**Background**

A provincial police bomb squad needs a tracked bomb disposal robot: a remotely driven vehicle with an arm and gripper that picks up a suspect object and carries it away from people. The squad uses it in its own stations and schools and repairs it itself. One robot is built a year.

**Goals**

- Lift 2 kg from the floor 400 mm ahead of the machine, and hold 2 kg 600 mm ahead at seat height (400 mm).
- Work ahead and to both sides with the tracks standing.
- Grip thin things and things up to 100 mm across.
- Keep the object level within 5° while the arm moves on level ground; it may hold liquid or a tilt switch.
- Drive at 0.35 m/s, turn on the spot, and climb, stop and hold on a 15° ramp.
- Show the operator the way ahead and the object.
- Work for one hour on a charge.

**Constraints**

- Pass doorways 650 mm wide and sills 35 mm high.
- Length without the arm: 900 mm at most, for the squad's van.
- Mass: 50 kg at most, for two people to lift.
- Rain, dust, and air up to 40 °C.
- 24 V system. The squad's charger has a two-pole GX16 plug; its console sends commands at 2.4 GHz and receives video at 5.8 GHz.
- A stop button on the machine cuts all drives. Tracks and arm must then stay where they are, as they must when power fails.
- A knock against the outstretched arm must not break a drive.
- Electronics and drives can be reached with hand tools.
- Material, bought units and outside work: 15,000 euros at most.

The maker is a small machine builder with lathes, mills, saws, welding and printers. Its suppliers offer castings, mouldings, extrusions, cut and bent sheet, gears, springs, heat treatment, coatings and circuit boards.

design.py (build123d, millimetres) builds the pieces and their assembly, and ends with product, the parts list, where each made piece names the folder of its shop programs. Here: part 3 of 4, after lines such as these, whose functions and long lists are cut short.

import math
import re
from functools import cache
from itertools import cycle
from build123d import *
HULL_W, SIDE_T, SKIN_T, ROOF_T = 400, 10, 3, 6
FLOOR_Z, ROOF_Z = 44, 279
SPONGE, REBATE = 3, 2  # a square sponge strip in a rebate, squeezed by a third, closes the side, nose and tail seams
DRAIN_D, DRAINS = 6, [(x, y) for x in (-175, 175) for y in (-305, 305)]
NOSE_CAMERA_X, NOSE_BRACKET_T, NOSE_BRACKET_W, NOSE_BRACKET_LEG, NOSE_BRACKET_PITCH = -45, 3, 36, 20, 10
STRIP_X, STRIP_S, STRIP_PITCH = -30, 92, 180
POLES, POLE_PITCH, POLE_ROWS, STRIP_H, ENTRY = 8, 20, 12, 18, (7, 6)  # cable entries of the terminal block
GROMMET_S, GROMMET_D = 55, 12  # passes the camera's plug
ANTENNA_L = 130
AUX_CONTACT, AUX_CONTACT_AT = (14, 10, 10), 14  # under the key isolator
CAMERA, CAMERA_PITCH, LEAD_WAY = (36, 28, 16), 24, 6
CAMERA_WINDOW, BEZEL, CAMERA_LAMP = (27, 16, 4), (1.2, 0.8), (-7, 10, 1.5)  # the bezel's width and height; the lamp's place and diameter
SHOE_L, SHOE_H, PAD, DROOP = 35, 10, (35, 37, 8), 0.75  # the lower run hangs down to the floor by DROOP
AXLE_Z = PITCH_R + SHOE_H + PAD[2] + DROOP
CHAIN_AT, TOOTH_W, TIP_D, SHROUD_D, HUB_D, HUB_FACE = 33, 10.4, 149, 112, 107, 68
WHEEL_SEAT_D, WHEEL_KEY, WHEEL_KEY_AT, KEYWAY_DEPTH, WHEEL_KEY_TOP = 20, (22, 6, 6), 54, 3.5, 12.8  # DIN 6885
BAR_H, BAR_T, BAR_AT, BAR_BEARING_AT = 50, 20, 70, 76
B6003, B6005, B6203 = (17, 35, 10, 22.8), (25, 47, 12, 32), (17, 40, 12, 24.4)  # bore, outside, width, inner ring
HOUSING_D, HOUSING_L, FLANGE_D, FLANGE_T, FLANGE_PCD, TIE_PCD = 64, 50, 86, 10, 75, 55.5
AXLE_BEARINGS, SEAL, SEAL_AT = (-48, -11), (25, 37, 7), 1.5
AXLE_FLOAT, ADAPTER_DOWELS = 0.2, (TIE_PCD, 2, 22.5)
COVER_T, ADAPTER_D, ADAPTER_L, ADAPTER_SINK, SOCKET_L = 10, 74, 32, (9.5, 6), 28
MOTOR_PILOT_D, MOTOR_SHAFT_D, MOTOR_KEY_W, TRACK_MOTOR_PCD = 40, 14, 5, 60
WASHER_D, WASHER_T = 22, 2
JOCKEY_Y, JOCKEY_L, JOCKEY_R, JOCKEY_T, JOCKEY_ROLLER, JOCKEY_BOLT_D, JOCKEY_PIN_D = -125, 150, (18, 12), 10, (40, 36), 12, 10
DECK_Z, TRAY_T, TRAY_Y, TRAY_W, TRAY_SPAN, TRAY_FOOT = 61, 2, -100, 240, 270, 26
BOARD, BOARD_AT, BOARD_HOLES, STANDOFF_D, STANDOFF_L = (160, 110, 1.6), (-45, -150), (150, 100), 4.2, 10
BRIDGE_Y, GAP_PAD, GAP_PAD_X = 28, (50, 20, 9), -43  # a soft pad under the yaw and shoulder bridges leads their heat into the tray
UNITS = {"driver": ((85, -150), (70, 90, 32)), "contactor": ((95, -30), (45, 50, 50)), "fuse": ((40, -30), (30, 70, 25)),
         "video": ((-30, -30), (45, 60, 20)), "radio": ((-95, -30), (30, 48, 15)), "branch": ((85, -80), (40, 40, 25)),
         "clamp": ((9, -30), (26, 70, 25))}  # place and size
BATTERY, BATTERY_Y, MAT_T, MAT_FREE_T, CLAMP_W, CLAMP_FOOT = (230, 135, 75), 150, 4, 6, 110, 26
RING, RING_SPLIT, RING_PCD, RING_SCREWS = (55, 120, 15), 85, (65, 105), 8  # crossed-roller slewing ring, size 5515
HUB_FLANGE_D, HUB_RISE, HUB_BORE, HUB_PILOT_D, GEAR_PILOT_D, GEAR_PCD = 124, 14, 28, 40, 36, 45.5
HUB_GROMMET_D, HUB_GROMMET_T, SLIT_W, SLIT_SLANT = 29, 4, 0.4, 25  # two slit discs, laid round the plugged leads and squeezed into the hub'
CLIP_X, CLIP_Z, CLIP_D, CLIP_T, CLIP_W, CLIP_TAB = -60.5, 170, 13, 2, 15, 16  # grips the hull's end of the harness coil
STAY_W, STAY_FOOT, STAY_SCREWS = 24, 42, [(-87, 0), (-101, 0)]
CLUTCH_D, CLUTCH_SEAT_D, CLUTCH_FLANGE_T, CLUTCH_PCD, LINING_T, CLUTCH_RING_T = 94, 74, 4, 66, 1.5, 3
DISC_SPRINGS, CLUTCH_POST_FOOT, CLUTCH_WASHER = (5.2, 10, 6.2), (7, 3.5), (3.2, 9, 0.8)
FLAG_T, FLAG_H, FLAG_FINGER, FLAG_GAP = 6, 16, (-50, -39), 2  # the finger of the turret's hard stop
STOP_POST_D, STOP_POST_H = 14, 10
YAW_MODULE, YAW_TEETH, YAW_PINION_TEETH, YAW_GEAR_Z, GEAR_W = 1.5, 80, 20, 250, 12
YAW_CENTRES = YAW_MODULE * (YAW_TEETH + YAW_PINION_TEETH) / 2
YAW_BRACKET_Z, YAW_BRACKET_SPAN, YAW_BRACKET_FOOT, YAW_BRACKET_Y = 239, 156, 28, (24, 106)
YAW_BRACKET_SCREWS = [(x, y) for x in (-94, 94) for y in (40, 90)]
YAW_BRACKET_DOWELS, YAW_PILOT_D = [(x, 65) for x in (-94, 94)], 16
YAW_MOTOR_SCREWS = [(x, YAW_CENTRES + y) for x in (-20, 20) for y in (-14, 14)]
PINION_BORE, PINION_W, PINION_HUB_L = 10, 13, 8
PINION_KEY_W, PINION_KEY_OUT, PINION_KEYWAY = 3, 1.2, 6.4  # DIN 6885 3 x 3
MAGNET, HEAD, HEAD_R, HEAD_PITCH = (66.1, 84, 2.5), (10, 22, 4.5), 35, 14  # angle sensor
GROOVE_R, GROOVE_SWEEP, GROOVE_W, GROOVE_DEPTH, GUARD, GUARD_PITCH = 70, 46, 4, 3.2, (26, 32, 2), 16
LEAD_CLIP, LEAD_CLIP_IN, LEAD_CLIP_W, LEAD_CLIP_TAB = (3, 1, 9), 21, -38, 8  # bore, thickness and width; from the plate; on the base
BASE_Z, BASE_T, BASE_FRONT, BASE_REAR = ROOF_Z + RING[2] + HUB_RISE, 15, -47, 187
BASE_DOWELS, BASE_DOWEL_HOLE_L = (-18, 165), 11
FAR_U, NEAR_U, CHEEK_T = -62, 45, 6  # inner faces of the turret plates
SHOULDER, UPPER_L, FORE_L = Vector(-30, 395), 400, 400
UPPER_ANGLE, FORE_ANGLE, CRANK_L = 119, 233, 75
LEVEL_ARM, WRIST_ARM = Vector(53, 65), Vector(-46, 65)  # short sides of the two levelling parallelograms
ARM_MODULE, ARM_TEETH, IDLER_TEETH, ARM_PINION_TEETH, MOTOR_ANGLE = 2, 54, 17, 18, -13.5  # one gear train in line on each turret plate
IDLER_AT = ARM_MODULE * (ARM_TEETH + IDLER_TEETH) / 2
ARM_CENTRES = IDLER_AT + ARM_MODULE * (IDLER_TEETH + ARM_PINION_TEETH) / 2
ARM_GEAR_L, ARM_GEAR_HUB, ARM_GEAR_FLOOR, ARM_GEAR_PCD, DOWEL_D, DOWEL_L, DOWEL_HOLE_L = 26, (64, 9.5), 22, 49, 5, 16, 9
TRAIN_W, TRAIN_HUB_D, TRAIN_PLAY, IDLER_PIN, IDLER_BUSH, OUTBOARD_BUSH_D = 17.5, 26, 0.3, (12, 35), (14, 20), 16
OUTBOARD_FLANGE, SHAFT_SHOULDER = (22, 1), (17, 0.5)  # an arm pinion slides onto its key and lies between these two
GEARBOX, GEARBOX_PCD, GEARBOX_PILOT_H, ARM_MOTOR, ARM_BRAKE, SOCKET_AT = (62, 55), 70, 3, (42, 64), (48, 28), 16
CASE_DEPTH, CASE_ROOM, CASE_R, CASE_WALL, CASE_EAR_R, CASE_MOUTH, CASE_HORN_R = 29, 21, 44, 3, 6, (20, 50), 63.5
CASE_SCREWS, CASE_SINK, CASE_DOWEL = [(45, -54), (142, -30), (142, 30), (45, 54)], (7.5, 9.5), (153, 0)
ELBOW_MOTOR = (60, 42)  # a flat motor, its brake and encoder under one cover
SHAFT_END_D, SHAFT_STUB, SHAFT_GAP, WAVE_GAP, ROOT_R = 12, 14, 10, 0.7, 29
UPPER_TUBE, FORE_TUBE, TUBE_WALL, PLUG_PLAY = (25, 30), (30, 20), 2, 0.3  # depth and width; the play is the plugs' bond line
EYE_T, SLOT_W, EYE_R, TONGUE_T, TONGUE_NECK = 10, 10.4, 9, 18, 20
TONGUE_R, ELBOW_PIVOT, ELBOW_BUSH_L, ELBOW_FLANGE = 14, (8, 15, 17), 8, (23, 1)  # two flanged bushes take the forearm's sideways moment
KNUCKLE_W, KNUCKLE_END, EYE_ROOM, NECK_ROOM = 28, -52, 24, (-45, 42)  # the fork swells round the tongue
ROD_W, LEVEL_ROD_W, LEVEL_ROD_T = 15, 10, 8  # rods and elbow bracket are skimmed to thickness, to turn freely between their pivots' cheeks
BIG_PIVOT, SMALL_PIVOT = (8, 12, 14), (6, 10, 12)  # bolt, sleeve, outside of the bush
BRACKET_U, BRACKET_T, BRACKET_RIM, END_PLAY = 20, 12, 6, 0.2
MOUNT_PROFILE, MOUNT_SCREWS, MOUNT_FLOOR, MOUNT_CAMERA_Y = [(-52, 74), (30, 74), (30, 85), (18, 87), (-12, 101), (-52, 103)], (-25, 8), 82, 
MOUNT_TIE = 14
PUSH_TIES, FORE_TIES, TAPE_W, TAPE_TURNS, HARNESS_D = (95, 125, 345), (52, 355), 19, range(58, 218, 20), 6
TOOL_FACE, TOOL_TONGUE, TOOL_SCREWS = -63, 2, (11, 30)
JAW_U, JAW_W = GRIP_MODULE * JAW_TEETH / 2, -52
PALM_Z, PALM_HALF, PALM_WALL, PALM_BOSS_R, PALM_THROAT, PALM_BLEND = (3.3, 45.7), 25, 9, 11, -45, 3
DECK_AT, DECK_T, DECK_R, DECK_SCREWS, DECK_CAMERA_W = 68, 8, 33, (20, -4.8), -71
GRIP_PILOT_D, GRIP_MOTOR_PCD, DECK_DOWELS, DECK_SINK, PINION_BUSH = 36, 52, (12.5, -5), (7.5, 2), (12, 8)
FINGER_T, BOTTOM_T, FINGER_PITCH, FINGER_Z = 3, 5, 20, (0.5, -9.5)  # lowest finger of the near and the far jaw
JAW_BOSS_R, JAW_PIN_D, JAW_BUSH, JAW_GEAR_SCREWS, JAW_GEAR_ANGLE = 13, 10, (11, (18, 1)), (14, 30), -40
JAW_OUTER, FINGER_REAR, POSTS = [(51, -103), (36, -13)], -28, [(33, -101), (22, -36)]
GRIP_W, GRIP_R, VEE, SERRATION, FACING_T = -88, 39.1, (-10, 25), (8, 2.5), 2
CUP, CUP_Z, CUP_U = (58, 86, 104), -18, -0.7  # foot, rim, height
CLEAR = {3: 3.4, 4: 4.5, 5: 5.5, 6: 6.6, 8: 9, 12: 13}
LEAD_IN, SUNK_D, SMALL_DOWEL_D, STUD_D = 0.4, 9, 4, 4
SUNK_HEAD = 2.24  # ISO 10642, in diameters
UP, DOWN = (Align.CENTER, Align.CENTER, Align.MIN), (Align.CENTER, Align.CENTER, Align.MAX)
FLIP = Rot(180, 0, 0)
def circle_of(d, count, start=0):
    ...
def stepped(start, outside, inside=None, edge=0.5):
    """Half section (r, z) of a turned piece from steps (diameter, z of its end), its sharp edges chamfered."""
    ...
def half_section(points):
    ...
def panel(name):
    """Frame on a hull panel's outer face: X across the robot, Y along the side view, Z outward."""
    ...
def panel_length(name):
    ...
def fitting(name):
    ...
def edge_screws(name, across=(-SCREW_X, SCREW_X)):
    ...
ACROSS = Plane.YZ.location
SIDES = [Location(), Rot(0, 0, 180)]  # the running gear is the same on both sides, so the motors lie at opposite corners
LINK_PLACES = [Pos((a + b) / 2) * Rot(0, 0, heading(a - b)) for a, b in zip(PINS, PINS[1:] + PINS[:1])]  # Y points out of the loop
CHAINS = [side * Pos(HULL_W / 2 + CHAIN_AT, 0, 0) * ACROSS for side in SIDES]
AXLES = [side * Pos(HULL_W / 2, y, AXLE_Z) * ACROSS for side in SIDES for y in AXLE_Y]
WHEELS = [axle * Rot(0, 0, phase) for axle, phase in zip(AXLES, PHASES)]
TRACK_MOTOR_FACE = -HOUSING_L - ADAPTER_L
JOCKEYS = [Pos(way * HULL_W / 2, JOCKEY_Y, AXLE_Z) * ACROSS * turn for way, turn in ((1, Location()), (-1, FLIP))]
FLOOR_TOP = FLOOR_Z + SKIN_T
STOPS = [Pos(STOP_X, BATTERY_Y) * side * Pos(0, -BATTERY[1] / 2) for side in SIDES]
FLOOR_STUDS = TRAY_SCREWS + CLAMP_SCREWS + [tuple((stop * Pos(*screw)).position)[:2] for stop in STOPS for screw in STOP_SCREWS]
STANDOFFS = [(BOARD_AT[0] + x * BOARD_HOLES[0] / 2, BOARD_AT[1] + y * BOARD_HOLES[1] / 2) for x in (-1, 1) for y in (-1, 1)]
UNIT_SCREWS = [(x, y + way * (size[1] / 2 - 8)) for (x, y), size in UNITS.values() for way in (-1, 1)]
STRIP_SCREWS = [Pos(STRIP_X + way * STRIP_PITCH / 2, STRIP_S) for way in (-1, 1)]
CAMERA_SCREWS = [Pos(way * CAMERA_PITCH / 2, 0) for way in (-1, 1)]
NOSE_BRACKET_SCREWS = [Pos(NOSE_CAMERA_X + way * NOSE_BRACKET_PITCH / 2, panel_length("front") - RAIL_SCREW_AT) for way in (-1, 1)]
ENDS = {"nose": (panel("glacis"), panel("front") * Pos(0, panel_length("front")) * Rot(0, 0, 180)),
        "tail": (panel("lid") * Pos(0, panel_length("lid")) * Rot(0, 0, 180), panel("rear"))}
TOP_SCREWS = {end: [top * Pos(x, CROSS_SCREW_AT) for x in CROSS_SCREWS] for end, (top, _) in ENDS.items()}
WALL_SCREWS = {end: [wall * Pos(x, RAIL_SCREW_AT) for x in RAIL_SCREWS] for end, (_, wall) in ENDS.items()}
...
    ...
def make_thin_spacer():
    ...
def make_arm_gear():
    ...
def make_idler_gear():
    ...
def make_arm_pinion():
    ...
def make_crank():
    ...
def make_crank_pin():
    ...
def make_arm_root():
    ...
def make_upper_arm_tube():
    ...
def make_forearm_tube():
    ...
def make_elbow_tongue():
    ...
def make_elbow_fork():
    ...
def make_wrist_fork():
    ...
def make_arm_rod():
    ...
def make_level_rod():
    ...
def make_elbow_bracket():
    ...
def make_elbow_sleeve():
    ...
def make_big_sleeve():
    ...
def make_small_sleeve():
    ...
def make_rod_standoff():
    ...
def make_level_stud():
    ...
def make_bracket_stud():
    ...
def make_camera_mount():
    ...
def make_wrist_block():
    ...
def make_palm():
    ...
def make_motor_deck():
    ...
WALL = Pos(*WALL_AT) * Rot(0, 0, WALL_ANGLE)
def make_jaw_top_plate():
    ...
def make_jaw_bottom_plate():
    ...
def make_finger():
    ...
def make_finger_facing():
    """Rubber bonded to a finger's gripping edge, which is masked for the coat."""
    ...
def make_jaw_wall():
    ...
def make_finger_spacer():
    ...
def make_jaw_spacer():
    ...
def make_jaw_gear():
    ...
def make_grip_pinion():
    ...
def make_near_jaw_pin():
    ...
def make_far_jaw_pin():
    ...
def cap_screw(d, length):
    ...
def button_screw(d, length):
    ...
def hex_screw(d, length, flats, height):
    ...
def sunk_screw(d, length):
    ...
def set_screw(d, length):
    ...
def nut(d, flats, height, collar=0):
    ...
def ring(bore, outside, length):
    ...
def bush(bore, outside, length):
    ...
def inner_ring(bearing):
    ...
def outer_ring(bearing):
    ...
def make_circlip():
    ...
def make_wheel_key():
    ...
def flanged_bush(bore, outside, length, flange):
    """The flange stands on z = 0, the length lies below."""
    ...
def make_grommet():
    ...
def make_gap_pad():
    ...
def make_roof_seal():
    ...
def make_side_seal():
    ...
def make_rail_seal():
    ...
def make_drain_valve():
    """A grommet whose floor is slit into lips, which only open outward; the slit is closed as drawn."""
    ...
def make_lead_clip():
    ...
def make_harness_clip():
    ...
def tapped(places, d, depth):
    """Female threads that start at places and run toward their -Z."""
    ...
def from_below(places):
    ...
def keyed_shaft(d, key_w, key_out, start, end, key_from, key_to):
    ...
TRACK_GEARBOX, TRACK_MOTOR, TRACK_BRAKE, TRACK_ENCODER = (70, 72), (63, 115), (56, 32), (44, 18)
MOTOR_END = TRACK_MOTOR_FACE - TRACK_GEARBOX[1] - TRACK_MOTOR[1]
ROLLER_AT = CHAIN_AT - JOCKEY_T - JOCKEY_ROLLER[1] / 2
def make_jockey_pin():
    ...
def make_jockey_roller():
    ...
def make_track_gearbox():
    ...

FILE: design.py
def make_track_motor():
    with BuildPart() as motor:
        revolve(half_section(stepped(-TRACK_MOTOR[1], [(TRACK_MOTOR[0], 0)], edge=2)), Axis.Z)
        with Locations((0, TRACK_MOTOR[0] / 2, 18 - TRACK_MOTOR[1])):
            Box(24, 16, 18)  # power socket
    return motor.part


def make_track_brake():
    with BuildPart() as brake:
        revolve(half_section(stepped(-TRACK_BRAKE[1], [(TRACK_BRAKE[0], 0)], edge=1)), Axis.Z)
        with Locations((0, TRACK_BRAKE[0] / 2, -TRACK_BRAKE[1] / 2)):
            Box(10, 10, 8)  # the coil's socket
    return brake.part


def make_track_encoder():
    with BuildPart() as encoder:
        revolve(half_section(stepped(-TRACK_ENCODER[1], [(TRACK_ENCODER[0], 0)], edge=2)), Axis.Z)
        with Locations((0, TRACK_ENCODER[0] / 2, -TRACK_ENCODER[1] / 2)):
            Box(14, 10, 8)  # signal socket
    return encoder.part


def make_track_motor_shaft():
    return keyed_shaft(MOTOR_SHAFT_D, MOTOR_KEY_W, 2, -20, 32, 8, 30)


def make_arm_gearbox():
    with BuildPart() as case:
        with BuildSketch():
            RectangleRounded(GEARBOX[0], GEARBOX[0], 5)
        extrude(amount=GEARBOX[1])
        Cylinder(MOTOR_PILOT_D / 2 - 0.01, GEARBOX_PILOT_H, align=DOWN)
        Hole(SHAFT_SHOULDER[0] / 2 + 0.05, 20)
        with Locations(*circle_of(GEARBOX_PCD, 4, 45)):
            Hole(5 / 2, 12)
            with Locations((0, 0, GEARBOX[1])):
                Hole(3.5, 3)  # sunk heads of the case's own screws
    return case.part


def make_shoulder_motor():
    with BuildPart() as motor:
        revolve(half_section(stepped(0, [(ARM_MOTOR[0] + 6, 5), (ARM_MOTOR[0], ARM_MOTOR[1])])), Axis.Z)
        with Locations((0, ARM_MOTOR[0] / 2, SOCKET_AT)):
            Box(14, 6, 14)  # socket for motor, brake and encoder
        with BuildSketch(Plane.XZ.offset(-ARM_MOTOR[0] / 2)):
            with Locations((0, ARM_MOTOR[1] - 7)):
                RectangleRounded(24, 14, 3)  # brush cover
        extrude(amount=5, both=True)
    return motor.part


def make_elbow_motor():
    with BuildPart() as motor:
        revolve(half_section(stepped(0, [(ELBOW_MOTOR[0], ELBOW_MOTOR[1] - 16), (ELBOW_MOTOR[0] - 8, ELBOW_MOTOR[1])], edge=1.5)), Axis.Z)
        with Locations((0, ELBOW_MOTOR[0] / 2, SOCKET_AT)):
            Box(14, 6, 14)  # socket for motor, brake and encoder
    return motor.part


def make_shoulder_brake():
    with BuildPart() as brake:
        revolve(half_section(stepped(0, [(ARM_BRAKE[0], ARM_BRAKE[1] - 8), (ARM_BRAKE[0] - 8, ARM_BRAKE[1])], edge=1.5)), Axis.Z)
        with PolarLocations(ARM_BRAKE[0] / 2 - 2.5, 4, 45):
            Cylinder(4, ARM_BRAKE[1] - 3, align=UP)
            with Locations((0, 0, ARM_BRAKE[1] - 3)):
                Hole(2, 2)  # sunk heads of the cover's screws
        with BuildSketch(Plane.XY.offset(ARM_BRAKE[1])):
            Circle(ARM_BRAKE[0] / 2 - 8)
            Circle(6, mode=Mode.SUBTRACT)
            Rectangle(ARM_BRAKE[0], 3, mode=Mode.SUBTRACT)
            Rectangle(3, ARM_BRAKE[0], mode=Mode.SUBTRACT)
        extrude(amount=-1.5, mode=Mode.SUBTRACT)  # ribbed end cap
    return brake.part


def make_arm_motor_shaft():
    """z = 0 is the pinion's face; the end beyond it runs in the gear case."""
    with BuildPart() as shaft:
        add(keyed_shaft(MOTOR_SHAFT_D - 0.02, MOTOR_KEY_W, 2, CASE_ROOM - CASE_DEPTH - END_PLAY, ARM_PINION_L, 0.2, ARM_PINION_L - 0.2))  # 14 h7
        with Locations((0, 0, ARM_PINION_L)):
            Cylinder(SHAFT_SHOULDER[0] / 2, SHAFT_SHOULDER[1] + GEARBOX_PILOT_H + 20, align=UP)
    return shaft.part


def slewing_ring(bore, outside, holes):
    with BuildPart() as race:
        revolve(half_section(stepped(0, [(outside, RING[2])], [(bore, RING[2])])), Axis.Z)
        with Locations(*holes):
            Hole(5 / 2)
    return race.part


YAW_MOTOR_THREADS = [Pos(x, y - YAW_CENTRES) for x, y in YAW_MOTOR_SCREWS]


def make_yaw_gearmotor():
    with BuildPart() as case:
        with BuildSketch():
            RectangleRounded(58, 40, 4)
        extrude(amount=-36)
        Cylinder(YAW_PILOT_D / 2, SKIN_T, align=UP)
        with Locations(Pos(10, 20, -19) * Rot(-90, 0, 0)):
            Cylinder(15.5, 62, align=UP)
        with Locations((10, 86, -19)):
            Box(14, 8, 10)  # socket
        Hole(PINION_BORE / 2 + 0.05, 15)
        with Locations(*YAW_MOTOR_THREADS):
            Hole(4 / 2, 9)
    return case.part


YAW_PINION_Z = YAW_GEAR_Z - (PINION_W - GEAR_W) / 2


def make_yaw_motor_shaft():
    top = PINION_W + PINION_HUB_L
    return keyed_shaft(PINION_BORE, PINION_KEY_W, PINION_KEY_OUT, YAW_BRACKET_Z - 15 - YAW_PINION_Z, top, 0.5, top - 0.5)


# From the output up, 44 in all: bearing and angle sensor in the pilot (8), flat gear set of 50 x 11 (11), motor (13), brake under the lid (12)
GRIP_PILOT_H, GRIP_MOTOR_H, GRIP_LID, GRIP_BRAKE_CAP = DECK_T - 0.5, 22, (68, 5), (40, 14.5)
GRIP_MOTOR_THREADS = circle_of(GRIP_MOTOR_PCD, 3, 30)
GRIP_SOCKET = Rot(0, 0, 180) * Pos(38, 0, 12) * Rot(0, 90, 0)


def make_grip_gearmotor():
    with BuildPart() as case:
        revolve(half_section([(8.05, -GRIP_PILOT_H), (GRIP_PILOT_D / 2, -GRIP_PILOT_H), (GRIP_PILOT_D / 2, 0), (31, 0), (31, GRIP_MOTOR_H - 4),
                              (33, GRIP_MOTOR_H - 2), (33, GRIP_MOTOR_H), (0, GRIP_MOTOR_H), (0, 0), (8.05, 0)]), Axis.Z)
        with Locations(*GRIP_MOTOR_THREADS):
            Hole(4 / 2, 5.5)
        with Locations(GRIP_SOCKET):
            Box(10, 14, 10, align=DOWN)
    return case.part


def make_grip_brake():
    return turned(stepped(0, [GRIP_LID, GRIP_BRAKE_CAP], edge=1.5))

def make_grip_motor_shaft():
    top = PINION_W + PINION_HUB_L
    with BuildPart() as shaft:
        add(keyed_shaft(PINION_BORE, PINION_KEY_W, PINION_KEY_OUT, -9, top, 0.5, top - 0.5))
        with Locations((0, 0, top)):
            Cylinder(8, DECK_AT + DECK_T - JAW_GEAR_Z[0] - top, align=UP)
    return shaft.part


def make_read_head():
    with BuildPart() as head:
        Box(*HEAD, align=UP)
        with Locations(*[Pos(0, 0, HEAD[2]) * hole for hole in HEAD_SCREWS]):
            CounterSinkHole(CLEAR[3] / 2, SUNK_HEAD * 3 / 2, counter_sink_angle=90)
    return head.part


def make_camera():
    with BuildPart() as camera:
        with BuildSketch():
            RectangleRounded(CAMERA[0], CAMERA[1], 8)
        extrude(amount=CAMERA[2])
        fillet(camera.faces().sort_by(Axis.Z)[-1].edges(), 3)
        with BuildSketch(Plane.XY.offset(CAMERA[2])):
            RectangleRounded(*CAMERA_WINDOW)
            with Locations(CAMERA_LAMP[:2]):
                Circle(CAMERA_LAMP[2] / 2)
        extrude(amount=BEZEL[1])
        with BuildSketch(Plane.XY.offset(CAMERA[2] + BEZEL[1])):
            RectangleRounded(*CAMERA_WINDOW)
            offset(amount=-BEZEL[0])
        extrude(amount=-BEZEL[1], mode=Mode.SUBTRACT)
        with BuildSketch(Plane.XY.offset(CAMERA[2])):
            RectangleRounded(*CAMERA_WINDOW)
            offset(amount=-BEZEL[0])
            Circle(5, mode=Mode.SUBTRACT)
            Circle(3)
        extrude(amount=-1.2, mode=Mode.SUBTRACT)
        with Locations(*CAMERA_SCREWS):
            Hole(3 / 2, 7)
    return camera.part


BULLET_Z = 13


def make_bullet_camera():
    with BuildPart() as camera:
        with Locations(Pos(0, 0, BULLET_Z) * Rot(90, 0, 0)):
            Cylinder(7, 16)
        fillet(camera.edges().filter_by(GeomType.CIRCLE), 2)
        Box(8, 10, BULLET_Z - 4, align=UP)
        with Locations(Pos(0, -8, BULLET_Z) * Rot(90, 0, 0)):
            Hole(3, 1)
        Hole(3 / 2, 6)
    return camera.part


def unit_feet(name):
    return [Pos(0, way * (UNITS[name][1][1] / 2 - 8)) for way in (-1, 1)]


def boxed_unit(name, sockets, socket=(8, 10, 6)):
    """A cased unit with two threads beneath and its sockets or studs on top."""
    size = UNITS[name][1]
    with BuildPart() as unit:
        with BuildSketch():
            RectangleRounded(size[0], size[1], 3)
        extrude(amount=size[2])
        with Locations(*[(x, y, size[2]) for x, y in sockets]):
            Box(*socket, align=UP)
        with Locations(*unit_feet(name)):
            Hole(3 / 2, 8)
    return unit.part


SOCKETS = {"driver": [(x, y) for y in (-35, 35) for x in (-24, -8, 8, 24)], "contactor": [(x, y) for y in (-15, 15) for x in (-12, 12)], "fuse": [(0, -22), (0, 22)],
           "video": [(x, y) for y in (-20, 20) for x in (-14, 0, 14)], "radio": [(0, -15), (0, 15)], "clamp": [(-6, -24), (6, -24)],
           "branch": [(x, y) for y in (-10, 10) for x in (-10, 10)]}


def make_battery():
    with BuildPart() as battery:
        with BuildSketch():
            RectangleRounded(BATTERY[0], BATTERY[1], 5)
        extrude(amount=BATTERY[2])
        with Locations(*[(x, -BATTERY[1] / 2, BATTERY[2] - 15) for x in (20, 60)], (60, BATTERY[1] / 2, BATTERY[2] - 15)):
            Box(16, 16, 12)  # plus, minus and charging sockets
    return battery.part


def make_terminal_strip():
    """A closed housing: the clamps lie under the cable entries."""
    with BuildPart() as strip:
        Box(STRIP_PITCH + 16, 22, 5, align=UP)
        Box(POLES * POLE_PITCH, 22, STRIP_H, align=UP)
        with Locations((0, 0, STRIP_H)):
            with GridLocations(POLE_PITCH, POLE_ROWS, POLES, 2):
                Cylinder(ENTRY[0] / 2, ENTRY[1], align=DOWN, mode=Mode.SUBTRACT)
        with GridLocations(STRIP_PITCH, 0, 2, 1):
            Hole(CLEAR[4] / 2)
    return strip.part


def make_stop_button():
    return turned(stepped(-20, [(19, -14), (22, 0), (29, 8), (18, 14), (40, 28)], edge=1))


def make_stop_contact():
    with BuildPart() as block:
        Box(30, 40, 31, align=DOWN)
        Hole(19 / 2, 6)
    return block.part


def make_key_isolator():
    with BuildPart() as isolator:
        revolve(half_section(stepped(-30, [(46, 0), (22, 14)], [(0, 2), (12, 14)], edge=1)), Axis.Z)
        with Locations((-11, 0, -30), (11, 0, -30)):
            Cylinder(4, 12, align=DOWN)  # studs
        with Locations((0, AUX_CONTACT_AT, -30)):
            Box(*AUX_CONTACT, align=DOWN)  # auxiliary contact with its socket
    return isolator.part


def make_isolator_key():
    with BuildPart() as key:
        Cylinder(12 / 2, 15, align=UP)
        with Locations((0, 0, 15)):
            Box(6, 34, 14, align=UP)
    return key.part


def make_charge_socket():
    return turned(stepped(-20, [(12, -13), (16, 0), (20, 2), (17, 10)], [(0, 3), (13, 10)]))


def make_antenna():
    return turned(stepped(-14, [(4, -9), (6, 0), (11, 24), (8, ANTENNA_L)], edge=0.8))


def strap(length):
    """A band round a rod and the harness that lies against the rod's far face."""
    with BuildPart() as loop:
        with BuildSketch(Plane.YZ):
            with Locations((0, -(HARNESS_D + 1) / 2)):
                RectangleRounded(ROD_W + 2, EYE_T + HARNESS_D + 3, 1)
                Rectangle(ROD_W, EYE_T + HARNESS_D + 1, mode=Mode.SUBTRACT)
        extrude(amount=length)
    return loop.part


def make_cable_tie():
    with BuildPart() as tie:
        add(strap(4))
        with Locations((2, ROD_W / 2 + 3, -EYE_T)):
            Box(5, 5, 5)
    return tie.part


def make_mount_tie():
    """Round the camera mount's tail and the elbow bracket's top bar."""
    low, high = LEVEL_ARM.Y - BRACKET_RIM, MOUNT_PROFILE[3][1] + 3
    with BuildPart() as tie:
        with BuildSketch(Plane.YZ):
            with Locations(((low + high) / 2, BRACKET_T / 2)):
                RectangleRounded(high - low + 2, BRACKET_T + 2, 1)
                Rectangle(high - low, BRACKET_T, mode=Mode.SUBTRACT)
        extrude(amount=4)
        with Locations((2, high + 3, BRACKET_T - 2)):
            Box(5, 5, 5)
    return tie.part


def make_cup():
    foot, rim, high = CUP[0] / 2, CUP[1] / 2, CUP[2]
    with BuildPart() as cup:
        revolve(half_section([(0, 5), (foot - 1, 5), (foot - 1, 0), (foot, 0), (rim, high), (rim + 2.5, high - 2), (rim + 2.5, high + 3), (rim + 1, high + 4),
                              (rim, high + 11), (rim - 5, high + 11), (rim - 6, high + 6), (0, high + 6)]), Axis.Z)
    return cup.part


if __name__ == "__main__":
    housing, sprocket, side_bar = make_axle_housing(), make_sprocket(), make_side_bar()
    chain, pad, arm_gear, arm_rod = make_track_chain(), make_track_pad(), make_arm_gear(), make_arm_rod()
    camera, antenna, read_head, end_washer = make_camera(), make_antenna(), make_read_head(), make_end_washer()
    inner_6003, outer_6003, inner_6005, outer_6005 = inner_ring(B6003), outer_ring(B6003), inner_ring(B6005), outer_ring(B6005)
    wide_washer, washer_8, dowel = ring(6.4, 18, 1.6), ring(8.4, 16, 1.6), ring(0, DOWEL_D, DOWEL_L)
    nut_4, nut_6, nut_8 = nut(4, 7, 3.2, 1.8), nut(6, 10, 5.2, 1.8), nut(8, 13, 6.8, 2.4)
    magnet, level_stud = ring(*MAGNET), make_level_stud()
    gearbox, motor_shaft = make_arm_gearbox(), make_arm_motor_shaft()

    def lift(z):
        return Pos(0, 0, z)

    def copies_of(piece, places):
        return [place * piece for place in places]

    def on_tray(name):
        return Pos(*UNITS[name][0], DECK_Z + TRAY_T)

    DRIVES, IDLERS, inside = AXLES[::2], AXLES[1::2], lift(-SKIN_T) * FLIP
    PADS = [track * link * Pos(0, SHOE_H) * Rot(-90, 0, 0) for track in CHAINS for link in LINK_PLACES[::2]]
    STRIP = panel("front") * Pos(STRIP_X, STRIP_S) * inside
    BRACKET, half_fork, half_slot = on_arm(ELBOW, BRACKET_U), FORE_TUBE[1] / 2, SLOT_W / 2
    SHOULDER_BEARINGS = [ARM_GEARS[0] * lift(GEAR_BEARING_AT), on_arm(SHOULDER, ROOT_BEARING_U), ARM_GEARS[1] * lift(GEAR_BEARING_AT), on_arm(SHOULDER, CRANK_BEARING_U)]
    CHEEKS = [(NEAR_U, FLIP), (FAR_U, Location())]  # inner face of each turret plate, and the turn that makes +Z leave it
    CASES = [on_arm(SHOULDER, u, MOTOR_ANGLE) * turn for u, turn in CHEEKS]
    CLUTCH, clutch_top = TURRET * lift(YAW_GEAR_Z), GEAR_W + LINING_T + CLUTCH_RING_T
    POST = YAW_AXIS * Pos(*STOP_POST_AT, ROOF_Z)
    HEADS = [YAW_AXIS * YAW_HEAD, *ARM_HEADS]
    GUARDS = [ARM * GUARD_AT * lift(u) * turn for u, turn in CHEEKS]
    TONGUE_FACES = [on_arm(ELBOW) * turn * lift(TONGUE_T / 2) for turn in (Location(), FLIP)]
    FORK_PINS = [on_arm(TAIL_PIN), on_arm(WRIST_PIN)]
    level_in, level_out = LEVEL_ROD_U - LEVEL_ROD_T / 2 - END_PLAY, LEVEL_ROD_U + LEVEL_ROD_T / 2 + END_PLAY
    bracket_out, jaws = BRACKET_U + BRACKET_T, (0, 1)

    assembly = Compound(children=[
        Pos() * make_belly_pan(),  # Belly pan-1
        Pos(HULL_W / 2 - SIDE_T, 0, 0) * ACROSS * make_side_plate(),  # Side plate-1
        Pos(-HULL_W / 2, 0, 0) * ACROSS * make_far_side_plate(),  # Far side plate-1
        *copies_of(make_side_seal(), [Pos(x, 0, 0) * ACROSS for x in (HULL_W / 2 - SIDE_T, SIDE_T - SPONGE - HULL_W / 2)]),  # Side seal
        ENDS["nose"][0] * make_nose_rail(),  # Nose rail-1
        ENDS["tail"][0] * make_tail_rail(),  # Tail rail-1
        *copies_of(make_rail_seal(), [top * RAIL_REBATES[end] for end, (top, _) in ENDS.items()]),  # Rail seal
        *copies_of(button_screw(4, 10), [s for screws in (WALL_SCREWS, TOP_SCREWS) for end in ENDS for s in screws[end]]),  # Rail screw
        *copies_of(make_drain_valve(), [Pos(x, y, FLOOR_Z) for x, y in DRAINS]),  # Drain valve
        panel("glacis") * lift(-SKIN_T) * make_glacis(),  # Glacis-1
        panel("roof") * lift(-ROOF_T) * make_roof(),  # Roof-1
        *copies_of(make_roof_seal(), [panel("roof") * Rot(0, 0, 180), panel("roof") * Pos(0, panel_length("roof"))]),  # Roof seal
        panel("lid") * lift(-SKIN_T) * make_rear_lid(),  # Rear lid-1
        *copies_of(button_screw(4, 12), [panel(name) * s for name in ("front", "floor", "rear", "glacis", "lid") for s in edge_screws(name)]),  # Panel screw
        *copies_of(button_screw(4, 16), [panel("roof") * s for s in edge_screws("roof")]),  # Roof screw
        Pos() * make_nose_bracket(),  # Nose bracket-1
        *copies_of(camera, [NOSE_CAMERA, BRACKET * MOUNT_CAMERA]),  # Camera
        *copies_of(button_screw(3, 8), [NOSE_CAMERA * s * lift(-NOSE_BRACKET_T) * FLIP for s in CAMERA_SCREWS]),  # Nose camera screw
        *copies_of(button_screw(4, 12), [panel("front") * s * lift(NOSE_BRACKET_T) for s in NOSE_BRACKET_SCREWS]),  # Nose bracket screw
        panel("glacis") * Pos(NOSE_CAMERA_X, GROMMET_S) * make_grommet(),  # Grommet-1

        *copies_of(housing, AXLES),  # Axle housing
        *copies_of(cap_screw(5, 20), [a * s * lift(FLANGE_T) for a in AXLES for s in circle_of(FLANGE_PCD, 4, 45)]),  # Housing screw
        *copies_of(cap_screw(4, 70), [a * s * lift(FLANGE_T) for a in AXLES for s in circle_of(TIE_PCD, 4)]),  # Tie screw
        *copies_of(ring(*SEAL), [a * lift(SEAL_AT) for a in AXLES]),  # Axle seal
        *copies_of(inner_6005, [a * lift(z) for a in AXLES for z in AXLE_BEARINGS]),  # Axle bearing inner
        *copies_of(outer_6005, [a * lift(z) for a in AXLES for z in AXLE_BEARINGS]),  # Axle bearing outer
        *copies_of(make_drive_axle(), WHEELS[::2]),  # Drive axle
        *copies_of(make_idler_axle(), WHEELS[1::2]),  # Idler axle
        *copies_of(make_axle_cover(), [a * lift(-HOUSING_L) for a in IDLERS]),  # Axle cover
        *copies_of(make_motor_adapter(), [a * lift(-HOUSING_L) for a in DRIVES]),  # Motor adapter
        *copies_of(cap_screw(5, 35), [a * s * lift(-HOUSING_L - ADAPTER_SINK[1]) for a in DRIVES for s in circle_of(TRACK_MOTOR_PCD, 4, 45)]),  # Adapter screw
        *copies_of(ring(0, SMALL_DOWEL_D, DOWEL_L), [*[a * s * lift(-HOUSING_L - DOWEL_L / 2) for a in DRIVES for s in circle_of(*ADAPTER_DOWELS)],
                                                     *[GRIPPER * Pos(x, y, DECK_AT - DOWEL_L / 2) for x, y in DECK_DOWEL_PLACES]]),  # Small dowel
        *copies_of(make_track_gearbox(), [a * lift(TRACK_MOTOR_FACE) for a in DRIVES]),  # Track gearbox
        *copies_of(make_track_motor(), [a * lift(TRACK_MOTOR_FACE - TRACK_GEARBOX[1]) for a in DRIVES]),  # Track motor
        *copies_of(make_track_brake(), [a * lift(MOTOR_END) for a in DRIVES]),  # Track brake
        *copies_of(make_track_encoder(), [a * lift(MOTOR_END - TRACK_BRAKE[1]) for a in DRIVES]),  # Track encoder
        *copies_of(make_track_motor_shaft(), [w * lift(TRACK_MOTOR_FACE) for w in WHEELS[::2]]),  # Track motor shaft
        *copies_of(make_wheel_key(), [w * Pos(WHEEL_SEAT_D / 2 - KEYWAY_DEPTH, 0, WHEEL_KEY_AT) for w in WHEELS]),  # Wheel key
        *copies_of(sprocket, WHEELS),  # Sprocket
        *copies_of(make_axle_spacer(), [w * lift(HUB_FACE) for w in WHEELS]),  # Axle spacer
        *copies_of(side_bar, [side * Pos(HULL_W / 2 + BAR_AT, 0, AXLE_Z) * ACROSS for side in SIDES]),  # Side bar
        *copies_of(inner_6003, [a * lift(BAR_BEARING_AT) for a in AXLES]),  # Bar bearing inner
        *copies_of(outer_6003, [a * lift(BAR_BEARING_AT) for a in AXLES]),  # Bar bearing outer
        *copies_of(make_circlip(), [a * lift(BAR_BEARING_AT + B6003[2]) for a in AXLES]),  # Circlip
        *copies_of(end_washer, [*[w * lift(BAR_BEARING_AT + B6003[2]) for w in WHEELS], on_arm(SHOULDER, FAR_U - CHEEK_T) * FLIP]),  # End washer
        *copies_of(button_screw(8, 20), [*[w * lift(BAR_BEARING_AT + B6003[2] + WASHER_T) for w in WHEELS], on_arm(SHOULDER, FAR_U - CHEEK_T - WASHER_T) * FLIP]),  # End screw
        *copies_of(chain, CHAINS),  # Track chain
        *copies_of(pad, PADS),  # Track pad
        *copies_of(make_jockey_arm(), JOCKEYS),  # Jockey arm
        *copies_of(make_jockey_pin(), [j * Pos(JOCKEY_L, 0, JOCKEY_T) for j in JOCKEYS]),  # Jockey pin
        *copies_of(make_jockey_roller(), [j * Pos(JOCKEY_L, 0, JOCKEY_T + ROLLER_AT) for j in JOCKEYS]),  # Jockey roller
        *copies_of(ring(13, 24, 2.5), [j * side for j in JOCKEYS for side in (lift(JOCKEY_T), lift(-SIDE_T) * FLIP)]),  # Jockey washer
        *copies_of(hex_screw(JOCKEY_BOLT_D, 45, 18, 7.5), [j * lift(JOCKEY_T + 2.5) for j in JOCKEYS]),  # Jockey bolt
        *copies_of(nut(JOCKEY_BOLT_D, 18, 10.8, 3.6), [j * lift(-SIDE_T - 2.5) * FLIP for j in JOCKEYS]),  # Jockey nut

        Pos() * make_tray(),  # Tray-1
        Pos(*BOARD_AT, DECK_Z + TRAY_T) * Pos(GAP_PAD_X, BRIDGE_Y) * make_gap_pad(),  # Gap pad-1
        Pos(*BOARD_AT, DECK_Z + STANDOFF_L) * make_controller_board(),  # Controller board-1
        *copies_of(ring(3, STANDOFF_D, STANDOFF_L), [Pos(x, y, DECK_Z) for x, y in STANDOFFS]),  # Standoff
        *copies_of(cap_screw(3, 8), [Pos(x, y, DECK_Z + STANDOFF_L + BOARD[2]) for x, y in STANDOFFS]),  # Board screw
        on_tray("driver") * boxed_unit("driver", SOCKETS["driver"]),  # Track driver-1
        on_tray("contactor") * boxed_unit("contactor", SOCKETS["contactor"]),  # Contactor-1
        on_tray("fuse") * boxed_unit("fuse", SOCKETS["fuse"]),  # Main fuse-1
        on_tray("video") * boxed_unit("video", SOCKETS["video"]),  # Video transmitter-1
        on_tray("radio") * boxed_unit("radio", SOCKETS["radio"]),  # Radio receiver-1
        on_tray("branch") * boxed_unit("branch", SOCKETS["branch"]),  # Branch fuses-1
        on_tray("clamp") * boxed_unit("clamp", SOCKETS["clamp"]),  # Shunt regulator-1
        *copies_of(cap_screw(3, 8), [Pos(x, y, DECK_Z) * FLIP for x, y in UNIT_SCREWS]),  # Unit screw
        Pos(0, BATTERY_Y, FLOOR_TOP) * make_battery_mat(),  # Battery mat-1
        Pos(0, BATTERY_Y, FLOOR_TOP + MAT_T) * make_battery(),  # Battery-1
        Pos() * make_battery_clamp(),  # Battery clamp-1
        *copies_of(make_battery_stop(), [stop * lift(FLOOR_TOP) for stop in STOPS]),  # Battery stop
        *copies_of(ring(0, STUD_D, 12), [Pos(x, y, FLOOR_Z) for x, y in FLOOR_STUDS]),  # Floor stud
        *copies_of(nut_4, [Pos(x, y, FLOOR_TOP + TRAY_T) for x, y in FLOOR_STUDS]),  # Floor nut
        STRIP * make_terminal_strip(),  # Terminal strip-1
        *copies_of(button_screw(4, 16), [panel("front") * s for s in STRIP_SCREWS]),  # Strip screw
        *copies_of(nut_4, [panel("front") * s * inside * lift(5) for s in STRIP_SCREWS]),  # Strip nut
        fitting("stop") * make_stop_button(),  # Stop button-1
        fitting("stop") * lift(-14) * make_stop_contact(),  # Stop contact-1
        fitting("key") * lift(-SKIN_T) * make_key_isolator(),  # Key isolator-1
        fitting("key") * lift(2 - SKIN_T) * make_isolator_key(),  # Isolator key-1
        *copies_of(nut(22, 27, 5), [fitting("stop") * inside, fitting("key")]),  # Switch nut
        fitting("charge") * make_charge_socket(),  # Charge socket-1
        fitting("charge") * inside * nut(16, 24, 8),  # Socket nut-1
        *copies_of(antenna, [fitting(name) for name in ("radio", "video")]),  # Antenna
        *copies_of(nut(6, 10, 3), [fitting(name) * inside for name in ("radio", "video")]),  # Antenna nut

        YAW_AXIS * lift(ROOF_Z) * slewing_ring(RING_SPLIT + 0.2, RING[1], OUTER_RING_HOLES),  # Slewing ring outer-1
        TURRET * lift(ROOF_Z) * slewing_ring(RING[0], RING_SPLIT - 0.2, INNER_RING_HOLES),  # Slewing ring inner-1
        *copies_of(cap_screw(5, 16), [YAW_AXIS * s * lift(ROOF_Z - ROOF_T) * FLIP for s in OUTER_RING_HOLES]),  # Ring screw
        *copies_of(dowel, [YAW_AXIS * s * lift(ROOF_Z - ROOF_T) for s in RING_PINS]),  # Ring pin
        TURRET * lift(ROOF_Z + RING[2]) * make_yaw_hub(),  # Yaw hub-1
        *copies_of(make_hub_grommet(), [TURRET * lift(BASE_Z + BASE_T) * disc for disc in (lift(-2 * HUB_GROMMET_T), Rot(0, 180, 0))]),  # Hub grommet
        POST * make_stop_post(),  # Stop post-1
        POST * lift(STOP_POST_H) * cap_screw(6, 16),  # Stop post screw-1
        TURRET * lift(BASE_Z) * make_turret_base(),  # Turret base-1
        *copies_of(dowel, [TURRET * lift(BASE_Z) * hole * lift(CHEEK_T - DOWEL_L) for hole in base_edge_holes(BASE_DOWELS)]),  # Base dowel
        *copies_of(button_screw(5, 40), [TURRET * s * lift(BASE_Z + BASE_T) for s in INNER_RING_HOLES]),  # Hub screw
        CLUTCH * make_clutch_hub(),  # Clutch hub-1
        CLUTCH * make_yaw_gear(),  # Yaw gear-1
        *copies_of(ring(CLUTCH_SEAT_D + 0.5, CLUTCH_D, LINING_T), [CLUTCH * lift(z) for z in (CLUTCH_FLANGE_T, GEAR_W)]),  # Clutch lining
        CLUTCH * lift(GEAR_W + LINING_T) * make_clutch_ring(),  # Clutch ring-1
        *copies_of(make_clutch_post(), [CLUTCH * s * lift(GEAR_W) for s in CLUTCH_SCREWS]),  # Clutch post
        *copies_of(ring(*DISC_SPRINGS), [CLUTCH * s * lift(clutch_top) for s in CLUTCH_SCREWS]),  # Disc stack
        *copies_of(ring(*CLUTCH_WASHER), [CLUTCH * s * lift(GEAR_W + CLUTCH_POST_L) for s in CLUTCH_SCREWS]),  # Clutch washer
        *copies_of(cap_screw(3, 20), [CLUTCH * s * lift(GEAR_W + CLUTCH_POST_L + CLUTCH_WASHER[2]) for s in CLUTCH_SCREWS]),  # Clutch screw
        *copies_of(cap_screw(4, 25), [TURRET * s * lift(YAW_GEAR_Z - 2) * FLIP for s in circle_of(GEAR_PCD, 6, 30)]),  # Yaw gear screw
        YAW_AXIS * make_yaw_bracket(),  # Yaw bracket-1
        *copies_of(cap_screw(5, 8), [YAW_AXIS * Pos(x, y, ROOF_Z - ROOF_T - SKIN_T) * FLIP for x, y in YAW_BRACKET_SCREWS]),  # Yaw bracket screw
        *copies_of(ring(0, DOWEL_D, 10), [YAW_AXIS * Pos(x, y, ROOF_Z) * FLIP for x, y in YAW_BRACKET_DOWELS]),  # Bracket dowel
        YAW_AXIS * make_harness_stay(),  # Harness stay-1
        *copies_of(cap_screw(5, 8), [YAW_AXIS * Pos(x, y, ROOF_Z - ROOF_T - TRAY_T) * FLIP for x, y in STAY_SCREWS]),  # Stay screw
        YAW_AXIS * make_harness_clip(),  # Harness clip-1
        YAW_AXIS * CLIP_SCREW * lift(CLIP_T) * cap_screw(5, 12),  # Clip screw-1
        YAW_AXIS * CLIP_SCREW * lift(-TRAY_T) * FLIP * nut(5, 8, 4.7, 1.5),  # Clip nut-1
        YAW_AXIS * Pos(0, YAW_CENTRES, YAW_BRACKET_Z) * make_yaw_gearmotor(),  # Yaw gearmotor-1
        YAW_PINION * lift(YAW_PINION_Z) * make_yaw_motor_shaft(),  # Yaw motor shaft-1
        *copies_of(button_screw(4, 10), [YAW_AXIS * Pos(x, y, YAW_BRACKET_Z + SKIN_T) for x, y in YAW_MOTOR_SCREWS]),  # Yaw motor screw
        YAW_PINION * lift(YAW_PINION_Z) * make_yaw_pinion(),  # Yaw pinion-1
        *copies_of(magnet, [TURRET * lift(YAW_GEAR_Z - MAGNET[2]), *[g * lift(ARM_GEAR_FLOOR) for g in ARM_GEARS]]),  # Magnet ring
        *copies_of(read_head, HEADS),  # Read head
        *copies_of(sunk_screw(3, 8), [h * s * lift(HEAD[2]) for h in HEADS for s in HEAD_SCREWS]),  # Read head screw

        ARM * lift(NEAR_U) * make_turret_plate(),  # Turret plate-1
        ARM * lift(FAR_U - CHEEK_T) * make_far_turret_plate(),  # Far turret plate-1
        *copies_of(make_lead_guard(), GUARDS),  # Lead guard
        *copies_of(sunk_screw(3, 8), [guard * s * lift(GUARD[2]) for guard in GUARDS for s in GUARD_SCREWS]),  # Guard screw
        *copies_of(make_lead_clip(), [TURRET * lift(BASE_Z) * clip for clip in LEAD_CLIPS]),  # Lead clip
        *copies_of(button_screw(3, 8), [TURRET * lift(BASE_Z + 2 * LEAD_CLIP[1]) * clip for clip in LEAD_CLIPS]),  # Lead clip screw
        *copies_of(cap_screw(6, 16), [*[on_arm(screw, NEAR_U + CHEEK_T) for screw in PLATE_SCREWS], on_arm(PLATE_SCREWS[2], FAR_U - CHEEK_T) * FLIP]),  # Turret screw
        ARM * lift(FAR_U - CHEEK_T - FLAG_T) * make_yaw_flag(),  # Yaw flag-1
        *copies_of(cap_screw(6, 25), [on_arm(screw, FAR_U - CHEEK_T - FLAG_T) * FLIP for screw in PLATE_SCREWS[:2]]),  # Flag screw
        GEARBOXES[0] * gearbox,  # Shoulder gearbox-1
        GEARBOXES[0] * lift(GEARBOX[1]) * make_shoulder_motor(),  # Shoulder motor-1
        GEARBOXES[0] * lift(GEARBOX[1] + ARM_MOTOR[1]) * make_shoulder_brake(),  # Shoulder brake-1
        ARM_PINIONS[0] * motor_shaft,  # Shoulder motor shaft-1
        GEARBOXES[1] * gearbox,  # Elbow gearbox-1
        GEARBOXES[1] * lift(GEARBOX[1]) * make_elbow_motor(),  # Elbow motor-1
        ARM_PINIONS[1] * motor_shaft,  # Elbow motor shaft-1
        *copies_of(button_screw(5, 16), [ARM * s * lift(u) * turn for u, turn in CHEEKS for s in GEARBOX_SCREWS]),  # Gearbox screw
        *copies_of(make_arm_pinion(), ARM_PINIONS),  # Arm pinion

        *copies_of(ring(0, *IDLER_PIN), [case * Pos(IDLER_AT, 0, -CHEEK_T) for case in CASES]),  # Idler pin
        *copies_of(make_idler_gear(), IDLER_GEARS),  # Idler gear
        *copies_of(bush(IDLER_PIN[0] + 0.04, *IDLER_BUSH), [g * lift((IDLER_L - IDLER_BUSH[1]) / 2) for g in IDLER_GEARS]),  # Idler bush
        *copies_of(make_gear_case(), CASES),  # Gear case
        *copies_of(flanged_bush(MOTOR_SHAFT_D + 0.02, OUTBOARD_BUSH_D, CASE_DEPTH - CASE_ROOM - OUTBOARD_FLANGE[1], OUTBOARD_FLANGE),
                   [case * Pos(ARM_CENTRES, 0, CASE_ROOM) * FLIP for case in CASES]),  # Outboard bush
        *copies_of(dowel, [case * Pos(*CASE_DOWEL, -CHEEK_T) for case in CASES]),  # Case dowel
        *copies_of(cap_screw(4, 25), [case * Pos(x, y, CASE_DEPTH - CASE_SINK[1]) for case in CASES for x, y in CASE_SCREWS]),  # Case screw
        CASES[0] * Pos(CASE_HORNS[0]) * lift(CASE_DEPTH) * cap_screw(6, 16),  # Arm stop screw-1
        on_arm(SHOULDER) * make_shoulder_shaft(),  # Shoulder shaft-1
        *copies_of(make_short_spacer(), [on_arm(SHOULDER, u) for u in (FAR_U, ROOT_BEARING_U - SHAFT_GAP)]),  # Short spacer
        *copies_of(make_thin_spacer(), [on_arm(SHOULDER, u) for u in (CRANK_BEARING_U - THIN_GAP, NEAR_U - SHAFT_GAP)]),  # Thin spacer
        on_arm(SHOULDER, ROOT_BEARING_U + B6203[2]) * make_long_spacer(),  # Long spacer-1
        on_arm(SHOULDER, NEAR_U - WAVE_GAP) * ring(17, 30, 0.5),  # Wave washer-1
        *copies_of(inner_ring(B6203), SHOULDER_BEARINGS),  # Shoulder bearing inner
        *copies_of(outer_ring(B6203), SHOULDER_BEARINGS),  # Shoulder bearing outer
        *copies_of(arm_gear, ARM_GEARS),  # Arm gear
        *copies_of(button_screw(5, 35), [g * s * lift(ARM_GEAR_FLOOR) for g in ARM_GEARS for s in circle_of(ARM_GEAR_PCD, 4, 45)]),  # Arm gear screw
        *copies_of(dowel, [g * s * lift(-DOWEL_L / 2) for g in ARM_GEARS for s in circle_of(ARM_GEAR_PCD, 2, 90)]),  # Arm gear dowel
        on_arm(SHOULDER, CRANK_U, CRANK_ANGLE) * make_crank(),  # Crank-1
        on_arm(CRANK_PIN, -half_slot) * make_crank_pin(),  # Crank pin-1
        on_arm(CRANK_PIN, CRANK_U) * FLIP * sunk_screw(8, 16),  # Crank pin screw-1

        UPPER * make_arm_root(),  # Arm root-1
        UPPER * make_upper_arm_tube(),  # Upper arm tube-1
        on_arm(ELBOW, 0, UPPER_ANGLE) * make_elbow_tongue(),  # Elbow tongue-1
        *copies_of(button_screw(5, 10), [UPPER * s for s in tube_screws(UPPER_SCREWS, UPPER_TUBE[0])]),  # Upper arm screw
        FORE * make_elbow_fork(),  # Elbow fork-1
        FORE * make_forearm_tube(),  # Forearm tube-1
        on_arm(WRIST, 0, FORE_ANGLE) * make_wrist_fork(),  # Wrist fork-1
        *copies_of(button_screw(5, 10), [FORE * s for s in tube_screws(FORE_SCREWS, FORE_TUBE[0])]),  # Forearm screw
        *copies_of(arm_rod, [PUSH_ROD, FORE_ROD]),  # Arm rod
        on_arm(ANCHOR, LEVEL_ROD_U, UPPER_ANGLE) * make_level_rod(),  # Level rod-1
        BRACKET * make_elbow_bracket(),  # Elbow bracket-1
        on_arm(WRIST) * make_wrist_block(),  # Wrist block-1
        *copies_of(flanged_bush(*ELBOW_PIVOT[1:], ELBOW_BUSH_L, ELBOW_FLANGE), TONGUE_FACES),  # Elbow bush
        on_arm(WRIST, -EYE_T / 2) * bush(*BIG_PIVOT[1:], EYE_T),  # Main bush-1
        BRACKET * bush(*BIG_PIVOT[1:], BRACKET_T),  # Bracket bush-1
        *copies_of(bush(*SMALL_PIVOT[1:], EYE_T), [on_arm(p, -EYE_T / 2) for p in (CRANK_PIN, TAIL_PIN, TOP_PIN, WRIST_PIN)]),  # Rod bush
        *copies_of(bush(*SMALL_PIVOT[1:], LEVEL_ROD_T), [on_arm(p, LEVEL_ROD_U - LEVEL_ROD_T / 2) for p in (ANCHOR, LEVEL_PIN)]),  # Level bush
        on_arm(ELBOW, -KNUCKLE_SLOT_W / 2) * make_elbow_sleeve(),  # Elbow sleeve-1
        on_arm(WRIST, -half_slot) * make_big_sleeve(),  # Big sleeve-1
        *copies_of(make_small_sleeve(), [p * lift(-half_slot) for p in FORK_PINS]),  # Small sleeve
        on_arm(TOP_PIN, half_slot) * FLIP * make_rod_standoff(),  # Rod standoff-1
        *copies_of(level_stud, [on_arm(ANCHOR, level_out) * FLIP, on_arm(LEVEL_PIN, level_in)]),  # Level stud
        on_arm(ELBOW, BRACKET_U - END_PLAY) * make_bracket_stud(),  # Bracket stud-1
        on_arm(ELBOW, bracket_out + END_PLAY + 1.6) * button_screw(8, 60),  # Elbow bolt-1
        on_arm(WRIST, half_fork + 1.6) * button_screw(8, 35),  # Wrist bolt-1
        *copies_of(washer_8, [on_arm(ELBOW, bracket_out + END_PLAY), on_arm(WRIST, half_fork)]),  # Main washer
        *copies_of(nut_8, [on_arm(ELBOW, -KNUCKLE_W / 2) * FLIP, on_arm(WRIST, -half_fork) * FLIP]),  # Main nut
        *copies_of(button_screw(6, 30), [p * lift(half_fork) for p in FORK_PINS]),  # Fork bolt
        on_arm(CRANK_PIN, half_slot) * wide_washer,  # Crank washer-1
        on_arm(CRANK_PIN, half_slot + 1.6) * button_screw(6, 12),  # Crank bolt-1
        on_arm(ANCHOR, NEAR_U + CHEEK_T + 1.6) * button_screw(6, 30),  # Anchor bolt-1
        on_arm(LEVEL_PIN, level_out + 1.6) * button_screw(6, 25),  # Level bolt-1
        on_arm(TOP_PIN, bracket_out + 1.6) * button_screw(6, 50),  # Top bolt-1
        *copies_of(wide_washer, [on_arm(ANCHOR, NEAR_U + CHEEK_T), on_arm(ANCHOR, level_in) * FLIP, on_arm(LEVEL_PIN, level_out),
                                 on_arm(TOP_PIN, bracket_out), on_arm(TOP_PIN, -half_slot) * FLIP]),  # Rod washer
        *copies_of(nut_6, [*[p * lift(-half_fork) * FLIP for p in FORK_PINS], on_arm(ANCHOR, level_in - 1.6) * FLIP, on_arm(TOP_PIN, -half_slot - 1.6) * FLIP]),  # Rod nut
        BRACKET * make_camera_mount(),  # Camera mount-1
        *copies_of(cap_screw(3, 16), [BRACKET * Pos(x, MOUNT_FLOOR, BRACKET_T / 2) * Rot(-90, 0, 0) for x in MOUNT_SCREWS]),  # Mount screw
        *copies_of(button_screw(3, 10), [BRACKET * MOUNT_CAMERA * s * lift(-4) * FLIP for s in CAMERA_SCREWS]),  # Elbow camera screw
        *copies_of(make_cable_tie(), [*[PUSH_ROD * Pos(x, 0) for x in PUSH_TIES], *[FORE_ROD * Pos(x, 0) for x in FORE_TIES]]),  # Cable tie
        BRACKET * Pos(MOUNT_TIE, 0) * make_mount_tie(),  # Mount tie-1
        *copies_of(strap(TAPE_W), [FORE_ROD * Pos(x, 0) for x in TAPE_TURNS]),  # Tape band

        GRIPPER * make_palm(),  # Palm-1
        *copies_of(cap_screw(5, 55), [GRIPPER * Pos(0, PALM_THROAT, z) * Rot(90, 0, 0) for z in TOOL_SCREWS]),  # Tool screw
        *copies_of(flanged_bush(JAW_PIN_D, SMALL_PIVOT[2], *JAW_BUSH), [on_jaw(j, z) * turn for j in jaws for z, turn in zip(PALM_Z, (FLIP, Pos()))]),  # Jaw bush
        *copies_of(make_jaw_bottom_plate(), [lift((FINGER_T - BOTTOM_T) / 2) * finger_level(j, 0) for j in jaws]),  # Jaw bottom plate
        *copies_of(make_finger_facing(), [finger_level(j, level) for j in jaws for level in range(4)]),  # Finger facing
        *copies_of(make_finger(), [finger_level(j, level) for j in jaws for level in (1, 2)]),  # Finger
        *copies_of(make_jaw_top_plate(), [finger_level(j, 3) for j in jaws]),  # Jaw top plate
        *copies_of(make_jaw_wall(), [finger_level(j, 1.5) * WALL * Rot(90, 0, 0) for j in jaws]),  # Jaw wall
        *copies_of(make_finger_spacer(), [on_jaw(j, FINGER_Z[j] + FINGER_T / 2 + k * FINGER_PITCH, post) for j in jaws for k in range(3) for post in POSTS]),  # Finger spacer
        *copies_of(cap_screw(4, 65), [on_jaw(j, JAW_TOP[j] + FINGER_T / 2, post) for j in jaws for post in POSTS]),  # Post screw
        *copies_of(make_jaw_gear(), [on_jaw(j, JAW_GEAR_Z[j]) * Rot(0, 0, turn + JAW_GEAR_TURN) for j, turn in zip(jaws, (JAW_GEAR_ANGLE, 180 - JAW_GEAR_ANGLE))]),  # Jaw gear
        *copies_of(button_screw(4, 12), [finger_level(j, 3) * Pos(hole) * lift(FINGER_T / 2) for j in jaws for hole in JAW_PLATE_HOLES]),  # Jaw gear screw
        *copies_of(bush(2.4, SMALL_DOWEL_D, 14), [on_jaw(j, JAW_PIN_TOP[j] - 14.5, tuple(JAW_PLATE_PIN)) for j in jaws]),  # Gear pin
        on_jaw(0, JAW_PIN_TOP[0]) * make_near_jaw_pin(),  # Near jaw pin-1
        on_jaw(1, JAW_PIN_TOP[1]) * make_far_jaw_pin(),  # Far jaw pin-1
        on_jaw(1, FINGER_Z[1] + FINGER_T / 2) * make_jaw_spacer(),  # Jaw spacer-1
        on_jaw(1, JAW_GEAR_Z[0]) * ring(10.5, 20, 2),  # Jaw washer-1
        *copies_of(wide_washer, [on_jaw(j, JAW_BOTTOM[j]) * FLIP for j in jaws]),  # Pin washer
        *copies_of(button_screw(6, 12), [on_jaw(j, JAW_BOTTOM[j] - 1.6) * FLIP for j in jaws]),  # Pin screw
        GRIPPER * Pos(GRIP_MOTOR_AT) * lift(PALM_Z[1] - PINION_BUSH[1]) * bush(PINION_BORE + 0.04, *PINION_BUSH),  # Pinion bush-1
        GRIPPER * lift(DECK_AT) * make_motor_deck(),  # Motor deck-1
        *copies_of(cap_screw(4, 70), [GRIPPER * Pos(x, y, PALM_Z[0] + DECK_SINK[1]) * FLIP for x, y in DECK_SCREW_PLACES]),  # Deck screw
        GRIPPER * Pos(GRIP_MOTOR_AT) * lift(DECK_AT + DECK_T) * make_grip_gearmotor(),  # Grip gearmotor-1
        GRIPPER * Pos(GRIP_MOTOR_AT) * lift(DECK_AT + DECK_T + GRIP_MOTOR_H) * make_grip_brake(),  # Grip brake-1
        GRIP_PINION * lift(JAW_GEAR_Z[0]) * make_grip_motor_shaft(),  # Grip motor shaft-1
        GRIP_PINION * lift(JAW_GEAR_Z[0]) * make_grip_pinion(),  # Grip pinion-1
        *copies_of(sunk_screw(4, 12), [GRIPPER * s * lift(DECK_AT) * FLIP for s in GRIP_MOTOR_SCREWS]),  # Grip motor screw
        *copies_of(set_screw(4, 5), [s * lift(5) for s in (YAW_PINION * lift(YAW_PINION_Z) * SET_SCREW, GRIP_PINION * lift(JAW_GEAR_Z[0]) * SET_SCREW)]),  # Set screw
        GRIPPER * Pos(0, DECK_CAMERA_W, DECK_AT + DECK_T) * make_bullet_camera(),  # Grip camera-1
        GRIPPER * Pos(0, DECK_CAMERA_W, DECK_AT) * FLIP * button_screw(3, 12),  # Grip camera screw-1
        GRIPPER * Pos(CUP_U, JAW_W + GRIP_W, CUP_Z) * make_cup(),  # Cup-1
    ])

    # ============================================================ the product
    def named(text):
        """'Roof, Magnet ring 2, Hub screw 1..6' as the names of copies."""
        names = []
        for name, first, last in re.findall(r"([A-Z][a-z ]*[a-z])(?: (\d+)(?:\.\.(\d+))?)?", text):
            names += [f"{name}-{n}" for n in range(int(first or 1), int(last or first or 1) + 1)]
        return names

    def spot(place, *point):
        return [round(v, 3) for v in (place * Pos(*point)).position]

    def way(place, *direction):
        return [round(v, 5) for v in ((place * Pos(*direction or (0, 0, 1))).position - place.position).normalized()]

    def made(material, finish, names):
        return {name: {"folder": name.lower().replace(" ", "_"), "material": material, "finish": finish} for name in names.split(", ")}

    def standard(finish, parts):
        return {name: {"bought": size, "finish": finish} for size, names in parts.items() for name in names.split(", ")}

    def unit(bought, parts, material="aluminium"):
        return {name: {"bought": bought, "grams": grams, "finish": finish, "material": material, **({"threads": more[0]} if more else {})} for name, (grams, finish, *more) in parts.items()}

    def male(d, pitch, length):
        return [{"male": True, "d": d, "pitch": pitch, "from": [0, 0, 0], "to": [0, 0, -length]}]

    def hinge(name, on, place, span=None, moves=None):
        return {"name": name, "type": "hinge", "on": on, "moves": moves or name, "at": spot(place), "axis": way(place), **({"range": span} if span else {})}

    def joined(how, *pairs):
        return [[a, b, how] for first, second in pairs for a, b in zip(named(first), cycle(named(second)))]

    def put(names, place=Location(), travel=30, then=None):
        """Comes from the place's +Z; then is a second move on its way out."""
        step = {"put": [names] if names[0] == "@" else named(names)}
        return step | ({"path": [[v * travel for v in way(place)], then]} if then else {"from": way(place), "travel": travel})

    def group(name, first, *steps):
        return {"group": name, "steps": [{"put": named(first)}, *steps]}

    def wound(names, how="wound"):
        return {"put": named(names), "in_place": how}

    BLACK, CASE, STEEL, BRIGHT, DARK = "#26272d paint", "#1c1c1f paint", "stainless steel", "aluminium", "blackened steel"
    CHAIN = "rubber-top duplex roller chain ISO 606 12B-2, 86 links, an NBR block vulcanised onto the U-attachment of every outer link"
    WHEEL_NAMES = ["near drive", "near idler", "far drive", "far idler"]
    NEAR, FAR, BELOW, ABOVE = ARM, ARM * FLIP, FLIP, Location()
    AHEAD = TURRET * Rot(90, 0, 0)
    GEARBOX_THREADS = tapped(from_below(circle_of(GEARBOX_PCD, 4, 45)), 5, 12)

    def in_arm_plane(angle):
        return ARM * Rot(0, 0, angle) * Rot(0, 90, 0)
